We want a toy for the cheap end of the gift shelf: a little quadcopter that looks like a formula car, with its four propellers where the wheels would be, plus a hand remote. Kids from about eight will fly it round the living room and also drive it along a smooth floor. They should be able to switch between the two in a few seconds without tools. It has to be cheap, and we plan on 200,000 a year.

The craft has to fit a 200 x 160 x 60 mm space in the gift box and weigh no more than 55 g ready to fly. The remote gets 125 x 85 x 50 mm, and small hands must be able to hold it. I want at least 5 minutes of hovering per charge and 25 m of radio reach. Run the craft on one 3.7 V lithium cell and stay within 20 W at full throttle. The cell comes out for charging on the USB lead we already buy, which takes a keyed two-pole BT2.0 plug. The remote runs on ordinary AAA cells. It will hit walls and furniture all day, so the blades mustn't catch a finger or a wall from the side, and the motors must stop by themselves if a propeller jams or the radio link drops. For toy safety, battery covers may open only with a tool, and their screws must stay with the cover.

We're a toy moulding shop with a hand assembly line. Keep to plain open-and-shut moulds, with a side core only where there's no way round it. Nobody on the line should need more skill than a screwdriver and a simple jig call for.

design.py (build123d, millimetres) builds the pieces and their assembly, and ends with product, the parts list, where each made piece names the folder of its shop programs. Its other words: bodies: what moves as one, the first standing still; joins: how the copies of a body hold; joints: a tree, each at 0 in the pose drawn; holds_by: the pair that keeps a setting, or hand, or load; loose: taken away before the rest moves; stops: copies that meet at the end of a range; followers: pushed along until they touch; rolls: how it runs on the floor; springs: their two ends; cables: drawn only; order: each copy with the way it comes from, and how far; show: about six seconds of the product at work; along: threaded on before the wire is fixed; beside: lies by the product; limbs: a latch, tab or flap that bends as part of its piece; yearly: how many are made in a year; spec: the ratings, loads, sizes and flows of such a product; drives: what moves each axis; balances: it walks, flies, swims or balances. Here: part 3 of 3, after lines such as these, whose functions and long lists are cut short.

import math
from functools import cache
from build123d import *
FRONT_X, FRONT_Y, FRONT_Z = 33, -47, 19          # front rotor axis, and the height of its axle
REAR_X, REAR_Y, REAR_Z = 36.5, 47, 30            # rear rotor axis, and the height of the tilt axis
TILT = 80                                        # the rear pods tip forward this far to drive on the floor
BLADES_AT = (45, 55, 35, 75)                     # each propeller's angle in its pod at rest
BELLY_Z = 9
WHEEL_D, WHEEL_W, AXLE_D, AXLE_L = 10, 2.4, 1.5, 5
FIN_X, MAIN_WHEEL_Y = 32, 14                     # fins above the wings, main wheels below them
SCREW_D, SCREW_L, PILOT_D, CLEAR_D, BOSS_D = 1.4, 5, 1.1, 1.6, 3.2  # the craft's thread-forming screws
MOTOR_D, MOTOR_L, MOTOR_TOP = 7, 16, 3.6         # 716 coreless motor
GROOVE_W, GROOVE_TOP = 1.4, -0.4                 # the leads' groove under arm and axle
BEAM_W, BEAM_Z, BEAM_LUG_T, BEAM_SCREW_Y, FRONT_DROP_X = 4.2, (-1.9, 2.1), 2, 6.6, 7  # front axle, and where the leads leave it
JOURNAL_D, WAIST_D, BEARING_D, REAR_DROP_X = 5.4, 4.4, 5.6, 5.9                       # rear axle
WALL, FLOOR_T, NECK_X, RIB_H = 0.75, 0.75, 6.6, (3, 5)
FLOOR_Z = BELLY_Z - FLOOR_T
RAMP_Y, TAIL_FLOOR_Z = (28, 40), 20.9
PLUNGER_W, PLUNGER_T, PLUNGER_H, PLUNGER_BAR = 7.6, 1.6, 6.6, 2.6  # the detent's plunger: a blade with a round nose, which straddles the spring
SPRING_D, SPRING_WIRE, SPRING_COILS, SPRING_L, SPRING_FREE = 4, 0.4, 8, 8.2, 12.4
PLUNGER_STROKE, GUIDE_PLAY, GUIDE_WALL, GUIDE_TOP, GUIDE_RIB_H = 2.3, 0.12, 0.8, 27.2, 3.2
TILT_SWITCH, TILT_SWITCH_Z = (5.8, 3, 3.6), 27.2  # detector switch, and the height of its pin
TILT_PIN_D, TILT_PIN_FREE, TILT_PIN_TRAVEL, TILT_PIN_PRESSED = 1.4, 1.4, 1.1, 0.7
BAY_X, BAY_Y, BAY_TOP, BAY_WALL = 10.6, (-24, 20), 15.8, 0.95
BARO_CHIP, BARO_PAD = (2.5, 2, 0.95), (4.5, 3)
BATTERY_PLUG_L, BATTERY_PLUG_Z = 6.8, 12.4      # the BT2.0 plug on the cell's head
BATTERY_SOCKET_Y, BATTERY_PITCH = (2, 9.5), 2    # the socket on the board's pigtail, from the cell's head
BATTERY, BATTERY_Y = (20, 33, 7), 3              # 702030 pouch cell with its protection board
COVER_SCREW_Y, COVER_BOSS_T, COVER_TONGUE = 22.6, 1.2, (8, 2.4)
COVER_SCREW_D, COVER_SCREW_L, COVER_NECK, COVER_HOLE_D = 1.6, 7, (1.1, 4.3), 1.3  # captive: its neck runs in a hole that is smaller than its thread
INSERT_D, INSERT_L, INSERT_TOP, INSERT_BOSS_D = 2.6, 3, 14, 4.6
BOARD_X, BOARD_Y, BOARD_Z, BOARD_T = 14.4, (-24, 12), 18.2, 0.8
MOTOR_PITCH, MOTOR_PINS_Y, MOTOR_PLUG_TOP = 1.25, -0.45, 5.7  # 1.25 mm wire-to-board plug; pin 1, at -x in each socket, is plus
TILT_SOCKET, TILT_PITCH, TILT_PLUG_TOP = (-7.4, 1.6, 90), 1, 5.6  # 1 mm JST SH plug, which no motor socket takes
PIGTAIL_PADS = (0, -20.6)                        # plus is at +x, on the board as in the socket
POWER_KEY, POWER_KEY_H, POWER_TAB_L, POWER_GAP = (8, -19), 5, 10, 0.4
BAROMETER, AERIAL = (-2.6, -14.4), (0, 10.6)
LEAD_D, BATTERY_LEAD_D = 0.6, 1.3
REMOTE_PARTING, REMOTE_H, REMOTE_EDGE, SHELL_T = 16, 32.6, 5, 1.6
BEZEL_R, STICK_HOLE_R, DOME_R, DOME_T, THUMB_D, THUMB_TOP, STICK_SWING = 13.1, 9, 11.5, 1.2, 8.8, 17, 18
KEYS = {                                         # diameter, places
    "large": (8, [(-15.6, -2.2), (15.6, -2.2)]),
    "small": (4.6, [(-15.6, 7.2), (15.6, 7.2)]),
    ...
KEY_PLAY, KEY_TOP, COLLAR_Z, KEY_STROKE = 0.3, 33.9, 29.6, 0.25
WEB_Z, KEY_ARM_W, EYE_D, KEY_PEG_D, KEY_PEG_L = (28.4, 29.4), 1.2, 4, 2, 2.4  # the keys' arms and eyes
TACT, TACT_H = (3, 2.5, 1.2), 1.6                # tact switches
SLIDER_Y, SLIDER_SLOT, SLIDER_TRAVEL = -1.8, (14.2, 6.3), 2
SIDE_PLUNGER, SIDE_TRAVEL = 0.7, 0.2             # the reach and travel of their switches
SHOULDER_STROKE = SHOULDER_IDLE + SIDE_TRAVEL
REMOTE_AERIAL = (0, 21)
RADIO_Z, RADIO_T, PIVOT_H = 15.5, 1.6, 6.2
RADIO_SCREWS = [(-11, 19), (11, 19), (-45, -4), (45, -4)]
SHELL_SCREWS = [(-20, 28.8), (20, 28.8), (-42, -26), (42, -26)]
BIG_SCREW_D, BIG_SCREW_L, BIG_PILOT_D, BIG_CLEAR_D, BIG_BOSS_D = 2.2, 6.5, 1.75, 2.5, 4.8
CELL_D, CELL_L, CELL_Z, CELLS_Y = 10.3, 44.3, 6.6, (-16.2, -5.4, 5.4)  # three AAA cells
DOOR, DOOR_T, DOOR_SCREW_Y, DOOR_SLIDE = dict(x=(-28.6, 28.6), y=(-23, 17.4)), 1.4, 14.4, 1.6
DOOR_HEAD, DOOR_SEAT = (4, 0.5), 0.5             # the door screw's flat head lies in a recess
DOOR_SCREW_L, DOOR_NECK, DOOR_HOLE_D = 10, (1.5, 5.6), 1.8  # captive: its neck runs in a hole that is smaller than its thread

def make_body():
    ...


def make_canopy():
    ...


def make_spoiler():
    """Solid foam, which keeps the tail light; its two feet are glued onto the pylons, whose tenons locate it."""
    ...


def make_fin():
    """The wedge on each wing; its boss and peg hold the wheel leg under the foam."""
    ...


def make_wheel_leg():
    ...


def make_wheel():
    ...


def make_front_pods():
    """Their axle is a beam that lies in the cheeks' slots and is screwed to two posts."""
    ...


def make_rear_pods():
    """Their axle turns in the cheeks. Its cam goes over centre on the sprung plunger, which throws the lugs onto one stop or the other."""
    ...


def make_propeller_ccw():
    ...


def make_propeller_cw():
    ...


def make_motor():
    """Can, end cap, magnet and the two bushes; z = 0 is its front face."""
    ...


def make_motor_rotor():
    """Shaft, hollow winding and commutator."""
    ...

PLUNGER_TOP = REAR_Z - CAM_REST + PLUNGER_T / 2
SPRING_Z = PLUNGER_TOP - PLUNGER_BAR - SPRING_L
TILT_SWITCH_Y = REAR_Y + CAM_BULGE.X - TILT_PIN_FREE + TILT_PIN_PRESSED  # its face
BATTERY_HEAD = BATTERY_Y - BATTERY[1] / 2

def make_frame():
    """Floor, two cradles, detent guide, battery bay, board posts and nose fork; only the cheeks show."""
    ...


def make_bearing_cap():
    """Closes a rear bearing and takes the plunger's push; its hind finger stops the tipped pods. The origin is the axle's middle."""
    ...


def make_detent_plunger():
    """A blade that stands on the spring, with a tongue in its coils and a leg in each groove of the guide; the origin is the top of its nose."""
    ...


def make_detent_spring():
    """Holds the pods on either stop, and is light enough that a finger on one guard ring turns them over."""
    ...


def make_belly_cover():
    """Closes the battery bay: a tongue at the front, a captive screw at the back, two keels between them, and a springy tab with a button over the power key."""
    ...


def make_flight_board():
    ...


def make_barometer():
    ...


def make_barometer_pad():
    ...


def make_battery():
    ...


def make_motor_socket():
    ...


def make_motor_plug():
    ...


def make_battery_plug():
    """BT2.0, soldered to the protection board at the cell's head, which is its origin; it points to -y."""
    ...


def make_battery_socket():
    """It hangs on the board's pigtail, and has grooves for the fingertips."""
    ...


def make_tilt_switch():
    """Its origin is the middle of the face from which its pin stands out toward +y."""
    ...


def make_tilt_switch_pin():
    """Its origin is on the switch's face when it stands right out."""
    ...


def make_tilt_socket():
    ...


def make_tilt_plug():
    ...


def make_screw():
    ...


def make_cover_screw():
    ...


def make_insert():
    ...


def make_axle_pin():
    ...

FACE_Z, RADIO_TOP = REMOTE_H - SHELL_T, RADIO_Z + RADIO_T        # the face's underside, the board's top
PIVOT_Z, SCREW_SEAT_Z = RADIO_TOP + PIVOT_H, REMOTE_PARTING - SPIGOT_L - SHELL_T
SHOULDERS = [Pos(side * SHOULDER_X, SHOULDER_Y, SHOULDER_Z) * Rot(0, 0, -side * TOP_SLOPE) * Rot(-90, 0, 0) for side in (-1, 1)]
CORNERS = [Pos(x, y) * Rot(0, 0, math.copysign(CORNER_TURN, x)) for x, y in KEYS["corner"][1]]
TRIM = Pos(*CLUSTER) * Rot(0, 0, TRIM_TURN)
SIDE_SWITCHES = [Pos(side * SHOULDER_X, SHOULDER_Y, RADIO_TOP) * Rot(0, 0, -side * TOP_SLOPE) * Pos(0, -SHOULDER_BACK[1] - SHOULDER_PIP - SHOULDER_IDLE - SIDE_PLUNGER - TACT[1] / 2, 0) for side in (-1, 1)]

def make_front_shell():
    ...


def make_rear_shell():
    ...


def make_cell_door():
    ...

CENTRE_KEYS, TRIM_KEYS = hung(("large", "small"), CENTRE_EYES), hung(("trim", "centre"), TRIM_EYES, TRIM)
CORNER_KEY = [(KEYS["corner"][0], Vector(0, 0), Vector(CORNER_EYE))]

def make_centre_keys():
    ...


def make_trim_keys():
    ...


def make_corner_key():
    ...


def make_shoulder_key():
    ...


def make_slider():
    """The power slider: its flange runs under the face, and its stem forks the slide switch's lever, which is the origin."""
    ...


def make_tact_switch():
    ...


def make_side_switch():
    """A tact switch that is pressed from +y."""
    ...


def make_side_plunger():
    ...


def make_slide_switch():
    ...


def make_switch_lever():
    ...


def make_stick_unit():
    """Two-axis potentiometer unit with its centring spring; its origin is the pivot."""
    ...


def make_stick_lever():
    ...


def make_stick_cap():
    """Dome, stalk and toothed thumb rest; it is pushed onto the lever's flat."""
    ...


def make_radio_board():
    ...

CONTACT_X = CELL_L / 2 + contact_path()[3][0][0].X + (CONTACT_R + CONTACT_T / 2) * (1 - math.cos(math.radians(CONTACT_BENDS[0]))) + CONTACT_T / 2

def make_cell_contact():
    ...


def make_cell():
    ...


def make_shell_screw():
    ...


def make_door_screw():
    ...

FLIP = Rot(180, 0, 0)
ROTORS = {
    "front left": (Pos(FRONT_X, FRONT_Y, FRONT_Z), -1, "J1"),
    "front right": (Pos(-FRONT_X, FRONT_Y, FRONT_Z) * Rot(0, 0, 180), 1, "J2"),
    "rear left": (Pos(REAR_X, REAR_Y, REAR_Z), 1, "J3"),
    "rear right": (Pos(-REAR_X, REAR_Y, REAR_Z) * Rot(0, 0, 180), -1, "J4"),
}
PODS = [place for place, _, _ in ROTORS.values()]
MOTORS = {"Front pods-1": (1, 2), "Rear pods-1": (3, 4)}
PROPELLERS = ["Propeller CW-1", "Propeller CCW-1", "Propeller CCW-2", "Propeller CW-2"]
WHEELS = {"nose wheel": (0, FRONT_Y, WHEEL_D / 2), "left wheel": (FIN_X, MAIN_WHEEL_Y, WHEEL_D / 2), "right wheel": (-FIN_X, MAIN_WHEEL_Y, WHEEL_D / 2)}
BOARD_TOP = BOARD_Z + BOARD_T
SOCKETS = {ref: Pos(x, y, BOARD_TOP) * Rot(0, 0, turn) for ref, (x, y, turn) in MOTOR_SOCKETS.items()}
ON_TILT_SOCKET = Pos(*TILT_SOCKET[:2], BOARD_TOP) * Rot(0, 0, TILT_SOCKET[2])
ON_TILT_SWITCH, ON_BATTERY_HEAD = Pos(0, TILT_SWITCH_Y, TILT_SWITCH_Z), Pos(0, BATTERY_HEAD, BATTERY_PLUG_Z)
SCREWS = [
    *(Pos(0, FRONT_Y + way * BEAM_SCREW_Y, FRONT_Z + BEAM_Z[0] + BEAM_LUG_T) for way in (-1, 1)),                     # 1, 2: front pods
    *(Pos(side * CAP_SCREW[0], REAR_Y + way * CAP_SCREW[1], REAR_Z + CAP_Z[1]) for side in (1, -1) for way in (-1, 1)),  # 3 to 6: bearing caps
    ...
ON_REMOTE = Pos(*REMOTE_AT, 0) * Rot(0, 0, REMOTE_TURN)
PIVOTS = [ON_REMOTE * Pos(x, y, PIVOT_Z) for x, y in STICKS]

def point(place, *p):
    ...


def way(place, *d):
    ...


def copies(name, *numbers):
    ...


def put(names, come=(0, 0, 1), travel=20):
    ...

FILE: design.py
def motor_leads(name):
    """Both leads of a motor: up the cup, along the groove under arm and axle, and over the frame's floor to their plug; the rear ones have a slack hump for the tilt."""
    place, _, socket = ROTORS[name]
    x, y, z = place.position
    side, pod, top = math.copysign(1, x), "rear pods" if y > 0 else "frame", BOARD_TOP + MOTOR_PLUG_TOP
    leads = []
    for k, colour in zip((-1, 1), ("red", "blue") if ROTORS[name][1] < 0 else ("white", "black")):  # plus to pin 1, minus to pin 2
        pin = point(SOCKETS[socket], k * MOTOR_PITCH / 2, MOTOR_PINS_Y, 0)
        plug = (abs(pin[0]), pin[1])
        v, run, drop = k * side * 0.36, GROOVE_TOP - 0.5, abs(x) - (REAR_DROP_X if y > 0 else FRONT_DROP_X)
        in_pod = [((-MOTOR_D / 2, v, MOTOR_TOP - MOTOR_L + 0.6), (-1, 0, 0)), ((-5.8, v, -9.9), (0, 0, 1)), ((-5.8, v, run - 2.3), (0, 0, 1)),
                  ((-8.1, v, run), (-1, 0, 0)), ((2.3 - drop, v, run), (-1, 0, 0)), ((-drop, v, run - 2.3), (0, 0, -1))]
        if y < 0:
            on_frame = [((5.6, y + 4.6, BELLY_Z + 2.4 + k * 0.4), (-0.4, 1, -0.2)), ((4, -36, BELLY_Z + 2 + k * 0.4), (0, 1, 0)), ((5, -28 - k * 0.4, 17), (0.2, 0.3, 1)),
                        ((plug[0] - 2.6, plug[1] - 4, top + 2.4 + k * 0.4), (0.6, 1, 0.1))]
        else:
            on_frame = [((REAR_DROP_X, y - 4.6, TAIL_FLOOR_Z + 2.2 - k * 0.4), (0, -1, 0)), ((plug[0] - 0.8, 32, REAR_Z + 3), (0.1, -1, 0)), ((plug[0], 22, top), (0, -1, 0)),
                        ((plug[0], plug[1] + 3, top + 3), (0, -1, 0))]
        on_frame.append(((*plug, top), (0, 0, -1)))
        leads.append({"d": LEAD_D, "finish": f"{colour} plastic", "through": [
            *([pod, point(place, *p), way(place, *d)] for p, d in in_pod),
            *(["frame", [side * p[0], *p[1:]], [side * d[0], *d[1:]]] for p, d in on_frame)]})
    return leads


def battery_leads():
    """The board's pigtail, 42 mm long: its loop lies in the nose, and lets the socket come 20 mm out of the belly with the cell."""
    (x, y), end, r = PIGTAIL_PADS, BATTERY_HEAD - BATTERY_SOCKET_Y[1], 4.5
    front, top = BAY_Y[0] - 11.5, BOARD_TOP + 7
    loop = [((end, BATTERY_PLUG_Z), (-1, 0)), ((front + r, BATTERY_PLUG_Z), (-1, 0)), ((front, BATTERY_PLUG_Z + r), (0, 1)), ((front, top - r), (0, 1)),
            ((front + r, top), (1, 0)), ((y - r, top), (1, 0)), ((y, top - r), (0, -1)), ((y, BOARD_TOP), (0, -1))]
    return [{"d": BATTERY_LEAD_D, "finish": f"{colour} plastic", "through": [["frame", [x + k * BATTERY_PITCH / 2, *p], [0, *d]] for p, d in loop]}
            for k, colour in ((1, "red"), (-1, "black"))]


def tilt_leads():
    """From the tilt switch's two tags, past the canopy's tower, to its plug."""
    (_, long, high), top = TILT_SWITCH, BOARD_TOP + TILT_PLUG_TOP
    tags, leads = (TILT_SWITCH_Y - long + 0.6, TILT_SWITCH_Z + high / 2), []
    for k in (1, -1):
        x, y, _ = point(ON_TILT_SOCKET, k * TILT_PITCH / 2, 0, 0)
        run = [((-1.4 - k * 0.5, *tags), (0, 0, 1)), ((-3.5, 36.5, tags[1] + 2.6 - k * 0.4), (-0.3, -1, 0)), ((-3.5, 30, tags[1] + 2 - k * 0.4), (0, -1, -0.1)),
               ((-3.5, 10, top + 3.8 - k * 0.4), (0, -1, 0)), ((x + 1.2, y + 2.2, top + 3 - k * 0.4), (-0.5, -1, -0.3)), ((x, y, top), (0, 0, -1))]
        leads.append({"d": LEAD_D, "finish": "yellow plastic", "through": [["frame", list(p), list(d)] for p, d in run]})
    return leads


def key_limb(name, place, room, share, n, d, at, eye):
    """A key swings down on its arm until it meets its switch; share is the part of the arm that swings with it."""
    r, arm = d / 2 + room, (at - eye) * share
    root = at - arm
    box = [[min(at.X - r, root.X), min(at.Y - r, root.Y), 0], [max(at.X + r, root.X), max(at.Y + r, root.Y), KEY_TOP + 1]]
    return {"name": f"{name} key {n}".lower(), "of": name, "box": box, "at": point(place, root.X, root.Y, sum(WEB_Z) / 2),
            "axis": way(place, *Vector(0, 0, 1).cross(arm.normalized())), "range": [0, round(math.degrees(KEY_STROKE / (arm.length + 0.5)), 2)]}


def made(folder, material, finish, **more):
    return {"folder": folder, "material": material, "finish": finish, **more}


BLACK, WHITE, GREY = "#141416 plastic", "#f4f4f6 plastic", "#303234 plastic"
MOTOR = "coreless DC motor 7 x 16, 3.7 V, 50000 rpm, 0.5 ohm, limited to 2 A, shaft 0.8"
PACK = "lithium-polymer pouch cell 702030, 3.7 V 350 mAh 30C, with protection board, thermistor and keyed BT2.0 plug, 2 poles, 9 A"
DETECTOR = "detector switch, normally open, 5 V 10 mA, with two leads"
SIDE_SWITCH = "side-operated tact switch B3U-3000P, 12 V 50 mA"
STICK = "two-axis joystick potentiometer unit 2 x 10k with centring spring"
SWITCH = "slide switch SS12D00, 0.5 A, with detent"
KEY_PLACES = [at for _, places in KEYS.values() for at in places]
KEY_COPIES = ["Centre keys-1", "Trim keys-1", *copies("Corner key", 1, 2)]
TACT_COPIES = copies("Tact switch", *range(1, len(KEY_PLACES) + 1))
REMOTE_COPIES = ["Front shell-1", "Rear shell-1", "Cell door-1", "Door screw-1", "Radio board-1", "Slide switch-1", "Switch lever-1", "Slider-1", *KEY_COPIES, *TACT_COPIES,
                 *(c for name in ("Shoulder key", "Side switch", "Side plunger", "Stick unit", "Stick lever", "Stick cap") for c in copies(name, 1, 2)),
                 *copies("Cell contact", *range(1, 7)), *copies("Cell", 1, 2, 3), *copies("Shell screw", *range(1, 9))]
DOWN = (0, 0, -1)

product = {
    "name": "Formula-car land-and-air toy quadcopter with remote",
    "yearly": 200000,
    "pieces": {
        "Body": made("body", "foam", WHITE),
        "Canopy": made("canopy", "PP", BLACK),
        "Spoiler": made("spoiler", "foam", BLACK),  # the same beads in black
        "Fin": made("fin", "PP", BLACK),
        "Frame": made("frame", "PP", BLACK),  # an impact copolymer, which stays tough in the cold
        "Front pods": made("front_pods", "PP", BLACK),
        "Rear pods": made("rear_pods", "PP", BLACK),
        "Propeller CW": made("propeller_cw", "PP", BLACK),
        "Propeller CCW": made("propeller_ccw", "PP", BLACK),
        "Bearing cap": made("bearing_cap", "PP", BLACK),
        "Detent plunger": made("detent_plunger", "acetal (POM)", "white plastic"),
        "Detent spring": made("detent_spring", "stainless steel 304", "stainless steel"),
        "Wheel leg": made("wheel_leg", "PP", BLACK),
        "Wheel": made("wheel", "PP", BLACK),
        "Belly cover": made("belly_cover", "PP", BLACK),
        "Flight board": made("flight_board", "FR4", "green plastic"),
        "Barometer pad": made("barometer_pad", "foam", "dark grey plastic"),
        "Barometer": {"bought": "barometric pressure sensor BMP280, LGA-8, 3 V", "material": "steel", "finish": "nickel", "grams": 0.01},
        "Motor": {"bought": MOTOR, "material": "steel", "finish": "nickel", "grams": 2.7},
        "Motor rotor": {"bought": MOTOR, "material": "copper", "finish": "copper", "grams": 0.55},
        "Battery": {"bought": PACK, "material": "aluminium", "finish": "aluminium", "grams": 8.4},
        "Battery plug": {"bought": PACK, "material": "PA6", "finish": "white plastic", "grams": 0.15},
        "Battery socket": {"bought": "BT2.0 keyed socket on a pigtail, 2 poles, 9 A", "material": "PA6", "finish": "white plastic", "grams": 0.17},
        "Tilt switch": {"bought": DETECTOR, "material": "PA6", "finish": "black plastic", "grams": 0.06},
        "Tilt switch pin": {"bought": DETECTOR, "material": "acetal (POM)", "finish": "white plastic", "grams": 0.01},
        "Tilt plug": {"bought": "keyed 1 mm wire plug JST SHR-02V, 2 poles, 1 A", "material": "PA6", "finish": "white plastic", "grams": 0.02},
        "Tilt socket": {"bought": "upright 1 mm board socket JST BM02B-SRSS, 2 poles, 1 A", "material": "PA6", "finish": "white plastic", "grams": 0.05},
        "Motor plug": {"bought": "keyed 1.25 mm wire plug, 2 poles, 2.5 A", "material": "PA6", "finish": "white plastic", "grams": 0.04},
        "Motor socket": {"bought": "upright 1.25 mm board socket, 2 poles, 2.5 A", "material": "PA6", "finish": "white plastic", "grams": 0.05},
        "Axle pin": {"bought": f"toy axle pin {AXLE_D} x {AXLE_L}, one end knurled", "material": "steel", "finish": "nickel", "grams": 0.07},
        "Screw": {"bought": f"TAPPING {SCREW_D}x{SCREW_L}"},
        "Cover screw": {"bought": f"captive pan-head screw M{COVER_SCREW_D} x {COVER_SCREW_L}, waisted", "material": "steel", "finish": "blackened steel", "grams": 0.13,
                        "threads": [{"male": True, "d": COVER_SCREW_D, "pitch": 0.35, "from": [0, 0, -COVER_NECK[1]], "to": [0, 0, -COVER_SCREW_L]}]},
        "Insert": {"bought": f"INSERT M{COVER_SCREW_D}x{INSERT_L}"},
        "Front shell": made("front_shell", "ABS", GREY),
        "Rear shell": made("rear_shell", "ABS", GREY),
        "Cell door": made("cell_door", "ABS", GREY),
        **{name: made(name.lower().replace(" ", "_"), "ABS", "#222426 plastic") for name in ("Centre keys", "Trim keys", "Corner key", "Shoulder key", "Slider")},
        "Stick cap": made("stick_cap", "ABS", BLACK),
        "Radio board": made("radio_board", "FR4", "green plastic"),
        "Cell contact": made("cell_contact", "stainless spring steel 301", "nickel", flexible=True),
        "Stick unit": {"bought": STICK, "material": "steel", "finish": "zinc steel", "grams": 3.5},
        "Stick lever": {"bought": STICK, "material": "acetal (POM)", "finish": "black plastic", "grams": 0.3},
        "Slide switch": {"bought": SWITCH, "material": "steel", "finish": "zinc steel", "grams": 0.25},
        "Switch lever": {"bought": SWITCH, "material": "acetal (POM)", "finish": "black plastic", "grams": 0.03},
        "Tact switch": {"bought": "tact switch B3U-1000P, 12 V 50 mA", "material": "steel", "finish": "zinc steel", "grams": 0.02},
        "Side switch": {"bought": SIDE_SWITCH, "material": "steel", "finish": "zinc steel", "grams": 0.02},
        "Side plunger": {"bought": SIDE_SWITCH, "material": "PA6", "finish": "black plastic", "grams": 0.003},
        "Cell": {"bought": "CELL AAA"},
        "Shell screw": {"bought": f"TAPPING {BIG_SCREW_D}x{BIG_SCREW_L}"},

        "Door screw": {"bought": f"captive flat-head screw for plastics {BIG_SCREW_D} x {DOOR_SCREW_L}, waisted", "material": "steel", "finish": "blackened steel", "grams": 0.25,
                       "threads": [{"male": True, "d": BIG_SCREW_D, "pitch": -1, "from": [0, 0, -DOOR_NECK[1]], "to": [0, 0, -DOOR_SCREW_L]}]},
    },
    "bodies": {
        "frame": ["Frame-1"],
        "rear pods": ["Rear pods-1", "Motor-3", "Motor-4"],
        "detent plunger": ["Detent plunger-1"],
        "tilt switch pin": ["Tilt switch pin-1"],
        **{f"{name} rotor": [f"Motor rotor-{n}", PROPELLERS[n - 1]] for n, name in enumerate(ROTORS, 1)},
        **{name: [f"Wheel-{n}"] for n, name in enumerate(WHEELS, 1)},
        "remote": [c for c in REMOTE_COPIES if not c.startswith(("Stick lever", "Stick cap", "Switch lever", "Slider", "Shoulder key", "Side plunger"))],
        "left stick": ["Stick lever-1", "Stick cap-1"],
        "right stick": ["Stick lever-2", "Stick cap-2"],
        "power slider": ["Switch lever-1", "Slider-1"],
        **{f"{name.lower()} {n}": [f"{name}-{n}"] for name in ("Shoulder key", "Side plunger") for n in (1, 2)},
    },
    "joins": [
        *([f"Motor-{n}", pods, "snap"] for pods, motors in MOTORS.items() for n in motors),
        *([PROPELLERS[n - 1], f"Motor rotor-{n}", "press"] for n in (1, 2, 3, 4)),
        *([f"Motor socket-{n}", "Flight board-1", "solder"] for n in (1, 2, 3, 4)),
        *([f"Motor plug-{n}", f"Motor socket-{n}", "press"] for n in (1, 2, 3, 4)),  # all plugs hold by their sprung contacts
        ["Battery plug-1", "Battery socket-1", "press"],
        ["Tilt socket-1", "Flight board-1", "solder"], ["Tilt plug-1", "Tilt socket-1", "press"], ["Tilt switch-1", "Frame-1", "snap"], ["Insert-1", "Frame-1", "press"],
        ["Barometer-1", "Flight board-1", "solder"], ["Barometer pad-1", "Barometer-1", "glue"],  # stuck at its rim only, clear of the vent
        ["Axle pin-1", "Frame-1", "press"], ["Axle pin-2", "Wheel leg-1", "press"], ["Axle pin-3", "Wheel leg-2", "press"],
        ["Spoiler-1", "Body-1", "glue"],  # foam to foam, with a primer and flexible contact cement for bead foam
        ["Canopy-1", "Body-1", "press"],
        *([c, "Radio board-1", "solder"] for c in ("Slide switch-1", *TACT_COPIES, *copies("Side switch", 1, 2), *copies("Stick unit", 1, 2), *copies("Cell contact", *range(1, 7)))),
        *([f"Stick cap-{n}", f"Stick lever-{n}", "press"] for n in (1, 2)), ["Slider-1", "Switch lever-1", "press"],
        ["Front shell-1", "Rear shell-1", "press"],  # the spigots only locate the shells, which their screws hold
        ["Radio board-1", "Rear shell-1", "rests"],  # it is screwed to the front shell, and the rear shell's props back it
        *([c, "Front shell-1", "press"] for c in KEY_COPIES),
        *([f"Cell-{n}", "Cell door-1", "rests"] for n in (1, 2, 3)),  # each is gripped between its two contacts
    ],
    "joints": [
        {"name": "tilt", "type": "hinge", "on": "frame", "moves": "rear pods", "at": [0, REAR_Y, REAR_Z], "axis": [1, 0, 0], "range": [0, TILT],
         "holds_by": ["Detent plunger-1", "Rear pods-1"]},  # set by hand
        {"name": "detent plunger", "type": "slide", "on": "frame", "moves": "detent plunger", "at": [0, REAR_Y, PLUNGER_TOP - PLUNGER_BAR], "axis": [0, 0, 1], "range": [-PLUNGER_STROKE, 0]},
        {"name": "tilt switch pin", "type": "slide", "on": "frame", "moves": "tilt switch pin", "at": point(ON_TILT_SWITCH, 0, -0.2, 0), "axis": [0, 1, 0],
         "range": [round(TILT_PIN_PRESSED - TILT_PIN_TRAVEL, 2), TILT_PIN_PRESSED]},
        *({"name": f"{name} rotor", "type": "hinge", "on": "rear pods" if "rear" in name else "frame", "moves": f"{name} rotor",
           "at": point(place, 0, 0, MOTOR_TOP), "axis": [0, 0, hand]} for name, (place, hand, _) in ROTORS.items()),
        *({"name": name, "type": "hinge", "on": "frame", "moves": name, "at": list(at), "axis": [1, 0, 0]} for name, at in WHEELS.items()),
        {"name": "remote", "type": "slide", "on": "frame", "moves": "remote", "at": point(ON_REMOTE, 0, 0, 0), "axis": [0, 0, 1], "range": [0, 70], "loose": True},
        # Each stick is a sprung two-axis gimbal, which doesn't turn about its lever
        *({"name": name, "type": "ball", "on": "remote", "moves": name, "at": point(PIVOTS[n - 1], 0, 0, 0), "axis": [0, 0, 1],
           "range": [-STICK_SWING, STICK_SWING],
           "holds_by": [f"Stick unit-{n}", f"Stick lever-{n}"]} for n, name in enumerate(("left stick", "right stick"), 1)),
        {"name": "power slider", "type": "slide", "on": "remote", "moves": "power slider", "at": point(ON_REMOTE, 0, SLIDER_Y, RADIO_TOP + 2.4),
         "axis": way(ON_REMOTE, 1, 0, 0), "range": [0, SLIDER_TRAVEL], "holds_by": ["Slide switch-1", "Switch lever-1"]},
        *({"name": f"shoulder key {n}", "type": "slide", "on": "remote", "moves": f"shoulder key {n}", "at": point(ON_REMOTE * place, 0, 0, -SHELL_T / 2),
           "axis": way(ON_REMOTE * place, 0, 0, -1), "range": [0, SHOULDER_STROKE]} for n, place in enumerate(SHOULDERS, 1)),
        *({"name": f"side plunger {n}", "type": "slide", "on": "remote", "moves": f"side plunger {n}", "at": point(ON_REMOTE * place, 0, TACT[1] / 2 - 0.3, TACT[2] / 2),
           "axis": way(ON_REMOTE * place, 0, -1, 0), "range": [0, SIDE_TRAVEL]} for n, place in enumerate(SIDE_SWITCHES, 1)),
    ],
    "springs": [{"copy": "Detent spring-1", "from": ["frame", [0, REAR_Y, SPRING_Z]], "to": ["detent plunger", [0, REAR_Y, SPRING_Z + SPRING_L]]}],
    "followers": [
        {"joint": "detent plunger", "between": ["Detent plunger-1", "Rear pods-1"], "toward": 1},
        {"joint": "tilt switch pin", "between": ["Tilt switch pin-1", "Rear pods-1"], "toward": 1},
        *({"joint": f"side plunger {n}", "between": [f"Side plunger-{n}", f"Shoulder key-{n}"], "toward": -1} for n in (1, 2)),
    ],
    "stops": [
        *({"joint": "tilt", "at": at, "between": ["Rear pods-1", other]} for at, other in ((0, "Frame-1"), (TILT, "Bearing cap-1"), (TILT, "Bearing cap-2"))),
        *({"joint": "power slider", "at": at, "between": ["Switch lever-1", "Slide switch-1"]} for at in (0, SLIDER_TRAVEL)),
        *({"joint": f"shoulder key {n}", "at": at, "between": [f"Shoulder key-{n}", other]} for n in (1, 2) for at, other in ((0, "Front shell-1"), (SHOULDER_STROKE, f"Side plunger-{n}"))),
        *({"joint": f"side plunger {n}", "at": at, "between": [f"Side plunger-{n}", f"Side switch-{n}"]} for n in (1, 2) for at in (0, SIDE_TRAVEL)),
    ],
    # The ranges of these keys end where they touch their switches, which go in about 0.2 more and spring back
    "limbs": [
        {"name": "power key", "of": "Belly cover-1", "box": [[POWER_KEY[0] - 1.9, POWER_KEY[1] - 1.9, 0], [POWER_KEY[0] + 1.9, POWER_KEY[1] + POWER_TAB_L, BOARD_Z]],
         "at": [POWER_KEY[0], POWER_KEY[1] + POWER_TAB_L, FLOOR_Z - WALL / 2], "axis": [-1, 0, 0], "range": [0, round(math.degrees(POWER_GAP / (POWER_TAB_L + 1)), 1)]},
        *(key_limb("Centre keys-1", ON_REMOTE, 0.03, 0.55, n, *one) for n, one in enumerate(CENTRE_KEYS, 1)),
        *(key_limb("Trim keys-1", ON_REMOTE * TRIM, 0.03, 0.55, n, *one) for n, one in enumerate(TRIM_KEYS[:-1], 1)),
        key_limb("Trim keys-1", ON_REMOTE * TRIM, 0.06, 0.18, len(TRIM_KEYS), *TRIM_KEYS[-1]),
        *(key_limb(f"Corner key-{n}", ON_REMOTE * place, 1, 0.55, 1, *CORNER_KEY[0]) for n, place in enumerate(CORNERS, 1)),
    ],
    # Direct drive. At 3.7 V a motor turns its three blades (37 mm, pitch 22) at 41000 rpm with 1.3 A and 0.86 mN m, and lifts 21 g: 84 g in all, and 74 g at 3.4 V.
    # The peak is the torque at the controller's 2 A limit.
    "drives": [{"joint": f"{name} rotor", "by": [f"Motor-{n}", f"Motor rotor-{n}"], "rated": 0.0009, "peak": 0.0013, "speed": 41000 * 6, "brake": False}
               for n, name in enumerate(ROTORS, 1)],
    "balances": True,
    "rolls": {"along": [0, -1, 0], "wheels": [[name, f"Wheel-{n}"] for n, name in enumerate(WHEELS, 1)]},
    "beside": REMOTE_COPIES,
    # Craft. VBAT: the pouch cell, 3.7 V, 9 A at most, through the BT2.0 plug and the pigtail to J5 and the board's planes. The cell is charged outside, on a bought USB lead
    #   +3V0: regulator U5 from VBAT, 3 V, 60 mA, for controller U1, radio U2, motion sensor U3 and barometer U4, all on the board.
    #   Each motor (0.75 A in hover, which gives 6 minutes): plus on pin 1 of J1 to J4, at VBAT; minus on pin 2, through low-side switch Q1 to Q4 (5 A) and a 30 milliohm shunt; flyback diode D1 to D4.
    #   Blocked, a 0.5 ohm motor would draw 5.5 A through cell, leads and switch. The controller reads each shunt in every pulse, starts softly, holds the current to 2 A,
    #   under the plugs' 2.5 A, and cuts all four motors when one has stood at that limit for 0.1 s.
    #   It reads the cell's voltage too, and shortens the pulses so that the whole craft draws 20 W at most.
    #   It cuts all four motors after each landing, when the tilt switch changes and when the craft is lifted while driving, and starts them only on a new command with the craft lying still.
    #   Its hardware watchdog, on a clock of its own, resets it after 0.1 s without a sign from the program.
    #   Tilt switch: two leads to J7, closed only while the rear pods are level. Open, as with a broken lead, it bars take-off and selects driving.
    #   Its pull-up on the board is 1 megohm, which spares the cell while the craft is switched off; awake, the controller adds its own 40 kilohm.
    #   No brakes or encoders. The power key SW1 under the belly cover's tab, or the remote's stop key (the large right one), has the controller take all four gates low; resistors hold them low in reset.
    #   Each radio has a quarter-wave wire aerial with a free end.
    # Remote. 4.5 V, 40 mA: three AAA cells between contacts soldered into its board, through the slide switch to a 3 V regulator; no leads but the aerial.
    "cables": [
        *(lead for name in ROTORS for lead in motor_leads(name)),
        *battery_leads(),
        *tilt_leads(),
        {"d": LEAD_D, "finish": "white plastic", "through": [["frame", [*AERIAL, BOARD_TOP], [0, 0, 1]], ["frame", [AERIAL[0], AERIAL[1] + 13, BOARD_TOP + 22], [0, 1, 0.4]]]},
        {"d": LEAD_D, "finish": "white plastic", "through": [["remote", point(ON_REMOTE, *REMOTE_AERIAL, RADIO_TOP), [0, 0, 1]],
                                                             ["remote", point(ON_REMOTE, 2, 31, RADIO_TOP + 7), way(ON_REMOTE, 0.7, 0.7, 0)],
                                                             ["remote", point(ON_REMOTE, 18, 33.4, RADIO_TOP + 7), way(ON_REMOTE, 1, -0.1, 0)]]},
    ],
    "order": [
        put("Frame-1"), put("Wheel-1", DOWN), put("Axle pin-1", (1, 0, 0), 10), put("Insert-1"),
        put("Detent spring-1"), put("Detent plunger-1"), put(["Tilt switch-1", "Tilt switch pin-1"]),
        *(step for end, (pods, motors) in zip(("front", "rear"), MOTORS.items()) for step in (
            {"group": f"{end} pods", "steps": [put(pods), *(put([f"Motor-{n}", f"Motor rotor-{n}"], DOWN, 30) for n in motors)]}, put(f"@{end} pods"))),
        put(copies("Bearing cap", 1, 2)), put(copies("Screw", *range(1, 7))),
        {"group": "flight board", "steps": [put("Flight board-1"), put([*copies("Motor socket", 1, 2, 3, 4), "Tilt socket-1", "Barometer-1"]), put("Barometer pad-1")]},
        put("@flight board"), put(copies("Screw", 7, 8)), put([*copies("Motor plug", 1, 2, 3, 4), "Tilt plug-1"]),
        *({"group": f"leg {n}", "steps": [put(f"Wheel leg-{n}"), put(f"Wheel-{n + 1}", DOWN), put(f"Axle pin-{n + 1}", (1, 0, 0), 10)]} for n in (1, 2)),
        {"group": "body", "steps": [put("Body-1"), put(copies("Fin", 1, 2)), put("@leg 1", DOWN), put("@leg 2", DOWN), put(copies("Screw", 9, 10), DOWN, 30), put("Spoiler-1")]},
        put("@body", travel=50), put("Canopy-1", travel=30), put(copies("Screw", 11, 12), DOWN, 40), put(PROPELLERS),
        {"group": "battery", "steps": [put(["Battery-1", "Battery plug-1"]), put("Battery socket-1", (0, -1, 0))]}, put("@battery", DOWN),
        {"put": ["Belly cover-1"], "path": [[0, COVER_TONGUE[1] + 0.1, 0], [0, 0, -15]]}, put("Cover screw-1", DOWN),
        {"group": "radio board", "steps": [
            put("Radio board-1"), put(TACT_COPIES), *(put([f"Side switch-{n}", f"Side plunger-{n}"]) for n in (1, 2)),
            put(["Stick unit-1", "Stick lever-1"]), put(["Stick unit-2", "Stick lever-2"]), put(["Slide switch-1", "Switch lever-1"]),
            put(copies("Cell contact", *range(1, 7)), DOWN), put([*copies("Stick cap", 1, 2), "Slider-1"])]},
        {"group": "remote", "steps": [
            put("Front shell-1"), put(KEY_COPIES, DOWN, 30), put(copies("Shoulder key", 1, 2), DOWN), put("@radio board", DOWN, 40), put(copies("Shell screw", 1, 2, 3, 4), DOWN),
            put("Rear shell-1", DOWN, 30), put(copies("Shell screw", 5, 6, 7, 8), DOWN, 30), put(copies("Cell", 1, 2, 3), DOWN),
            {"put": ["Cell door-1"], "path": [way(ON_REMOTE, 0, DOOR_SLIDE - 0.1, 0), [0, 0, -15]]}, put("Door screw-1", DOWN)]},
        put("@remote", travel=60),
    ],
    "show": [
        {"move": {"remote": 10, "power slider": SLIDER_TRAVEL}, "seconds": 0.4},
        {"move": {"left stick.tilt": 15, **{f"{name} rotor": 2160 for name in ROTORS}}, "seconds": 2.2, "steady": True},
        {"move": {"left stick.tilt": 0, "tilt": TILT}, "seconds": 1.2},
        {"move": {"right stick.tilt": 15, "rear left rotor": 4320, "rear right rotor": 4320, "roll": 120}, "seconds": 2.2, "steady": True},
    ],
    "spec": {"grams": 43, "volts": 3.7, "watts": 20},  # at full throttle; about half that in hover
}

if __name__ == "__main__":
    cap, motor, rotor, cw, ccw = make_bearing_cap(), make_motor(), make_motor_rotor(), make_propeller_cw(), make_propeller_ccw()
    fin, leg, wheel, pin, screw = make_fin(), make_wheel_leg(), make_wheel(), make_axle_pin(), make_screw()
    socket, plug, tact, side_switch = make_motor_socket(), make_motor_plug(), make_tact_switch(), make_side_switch()
    side_plunger = make_side_plunger()
    corner, shoulder = make_corner_key(), make_shoulder_key()
    unit, lever, thumb, contact, cell, big_screw = make_stick_unit(), make_stick_lever(), make_stick_cap(), make_cell_contact(), make_cell(), make_shell_screw()
    assembly = Compound(children=[
        Location() * make_frame(),  # Frame-1
        Location() * make_body(),  # Body-1
        Location() * make_canopy(),  # Canopy-1
        Location() * make_spoiler(),  # Spoiler-1
        *[Pos(side * FIN_X, 0, 0) * fin for side in (1, -1)],  # Fin
        Pos(0, FRONT_Y, FRONT_Z) * make_front_pods(),  # Front pods-1
        Pos(0, REAR_Y, REAR_Z) * make_rear_pods(),  # Rear pods-1
        *[place * Pos(0, 0, MOTOR_TOP) * motor for place in PODS],  # Motor
        *[place * Pos(0, 0, MOTOR_TOP) * rotor for place in PODS],  # Motor rotor
        *[place * Rot(0, 0, a) * cw for (place, hand, _), a in zip(ROTORS.values(), BLADES_AT) if hand < 0],  # Propeller CW
        *[place * Rot(0, 0, a) * ccw for (place, hand, _), a in zip(ROTORS.values(), BLADES_AT) if hand > 0],  # Propeller CCW
        *[Pos(0, REAR_Y, REAR_Z) * Rot(0, 0, a) * cap for a in (0, 180)],  # Bearing cap
        Pos(0, REAR_Y, SPRING_Z) * make_detent_spring(),  # Detent spring-1
        Pos(0, REAR_Y, PLUNGER_TOP) * make_detent_plunger(),  # Detent plunger-1
        ON_TILT_SWITCH * make_tilt_switch(),  # Tilt switch-1
        ON_TILT_SWITCH * Pos(0, -TILT_PIN_PRESSED, 0) * make_tilt_switch_pin(),  # Tilt switch pin-1
        *[Pos(side * FIN_X, 0, 0) * leg for side in (1, -1)],  # Wheel leg
        *[Pos(*at) * Rot(0, 90, 0) * wheel for at in WHEELS.values()],  # Wheel
        *[Pos(*at) * Rot(0, 90, 0) * Pos(0, 0, -AXLE_L / 2) * pin for at in WHEELS.values()],  # Axle pin
        Pos(0, 0, BOARD_Z) * make_flight_board(),  # Flight board-1
        Pos(*BAROMETER, BOARD_TOP) * make_barometer(),  # Barometer-1
        Pos(*BAROMETER, BOARD_TOP + BARO_CHIP[2]) * make_barometer_pad(),  # Barometer pad-1
        *[place * socket for place in SOCKETS.values()],  # Motor socket
        *[place * plug for place in SOCKETS.values()],  # Motor plug
        ON_TILT_SOCKET * make_tilt_socket(),  # Tilt socket-1
        ON_TILT_SOCKET * make_tilt_plug(),  # Tilt plug-1
        ON_BATTERY_HEAD * make_battery_socket(),  # Battery socket-1
        ON_BATTERY_HEAD * make_battery_plug(),  # Battery plug-1
        Pos(0, BATTERY_Y, FLOOR_Z) * make_battery(),  # Battery-1
        Location() * make_belly_cover(),  # Belly cover-1
        Pos(0, COVER_SCREW_Y, INSERT_TOP) * make_insert(),  # Insert-1
        Pos(0, COVER_SCREW_Y, FLOOR_Z - COVER_BOSS_T) * FLIP * make_cover_screw(),  # Cover screw-1
        *[place * screw for place in SCREWS],  # Screw
        ON_REMOTE * make_front_shell(),  # Front shell-1
        ON_REMOTE * make_rear_shell(),  # Rear shell-1
        ON_REMOTE * make_cell_door(),  # Cell door-1
        ON_REMOTE * Pos(0, DOOR_SCREW_Y, DOOR_SEAT) * FLIP * make_door_screw(),  # Door screw-1
        ON_REMOTE * make_centre_keys(),  # Centre keys-1
        ON_REMOTE * TRIM * make_trim_keys(),  # Trim keys-1
        *[ON_REMOTE * place * corner for place in CORNERS],  # Corner key
        *[ON_REMOTE * place * shoulder for place in SHOULDERS],  # Shoulder key
        ON_REMOTE * Pos(0, SLIDER_Y) * make_slider(),  # Slider-1
        ON_REMOTE * Pos(0, 0, RADIO_Z) * make_radio_board(),  # Radio board-1
        ON_REMOTE * Pos(SLIDER_TRAVEL / 2, SLIDER_Y, RADIO_TOP) * make_slide_switch(),  # Slide switch-1
        ON_REMOTE * Pos(0, SLIDER_Y, RADIO_TOP) * make_switch_lever(),  # Switch lever-1
        *[ON_REMOTE * Pos(x, y, RADIO_TOP) * tact for x, y in KEY_PLACES],  # Tact switch
        *[ON_REMOTE * place * side_switch for place in SIDE_SWITCHES],  # Side switch
        *[ON_REMOTE * place * side_plunger for place in SIDE_SWITCHES],  # Side plunger
        *[place * unit for place in PIVOTS],  # Stick unit
        *[place * lever for place in PIVOTS],  # Stick lever
        *[place * thumb for place in PIVOTS],  # Stick cap
        *[ON_REMOTE * Pos(0, y, RADIO_Z) * Rot(0, 0, a) * Pos(-CONTACT_X, 0, 0) * contact for y in CELLS_Y for a in (0, 180)],  # Cell contact
        *[ON_REMOTE * Pos(0, y, CELL_Z) * Rot(0, 90 * (-1) ** k, 0) * Pos(0, 0, -CELL_L / 2) * cell for k, y in enumerate(CELLS_Y)],  # Cell
        *[ON_REMOTE * Pos(x, y, z) * FLIP * big_screw for places, z in ((RADIO_SCREWS, RADIO_Z), (SHELL_SCREWS, SCREW_SEAT_Z)) for x, y in places],  # Shell screw
    ])
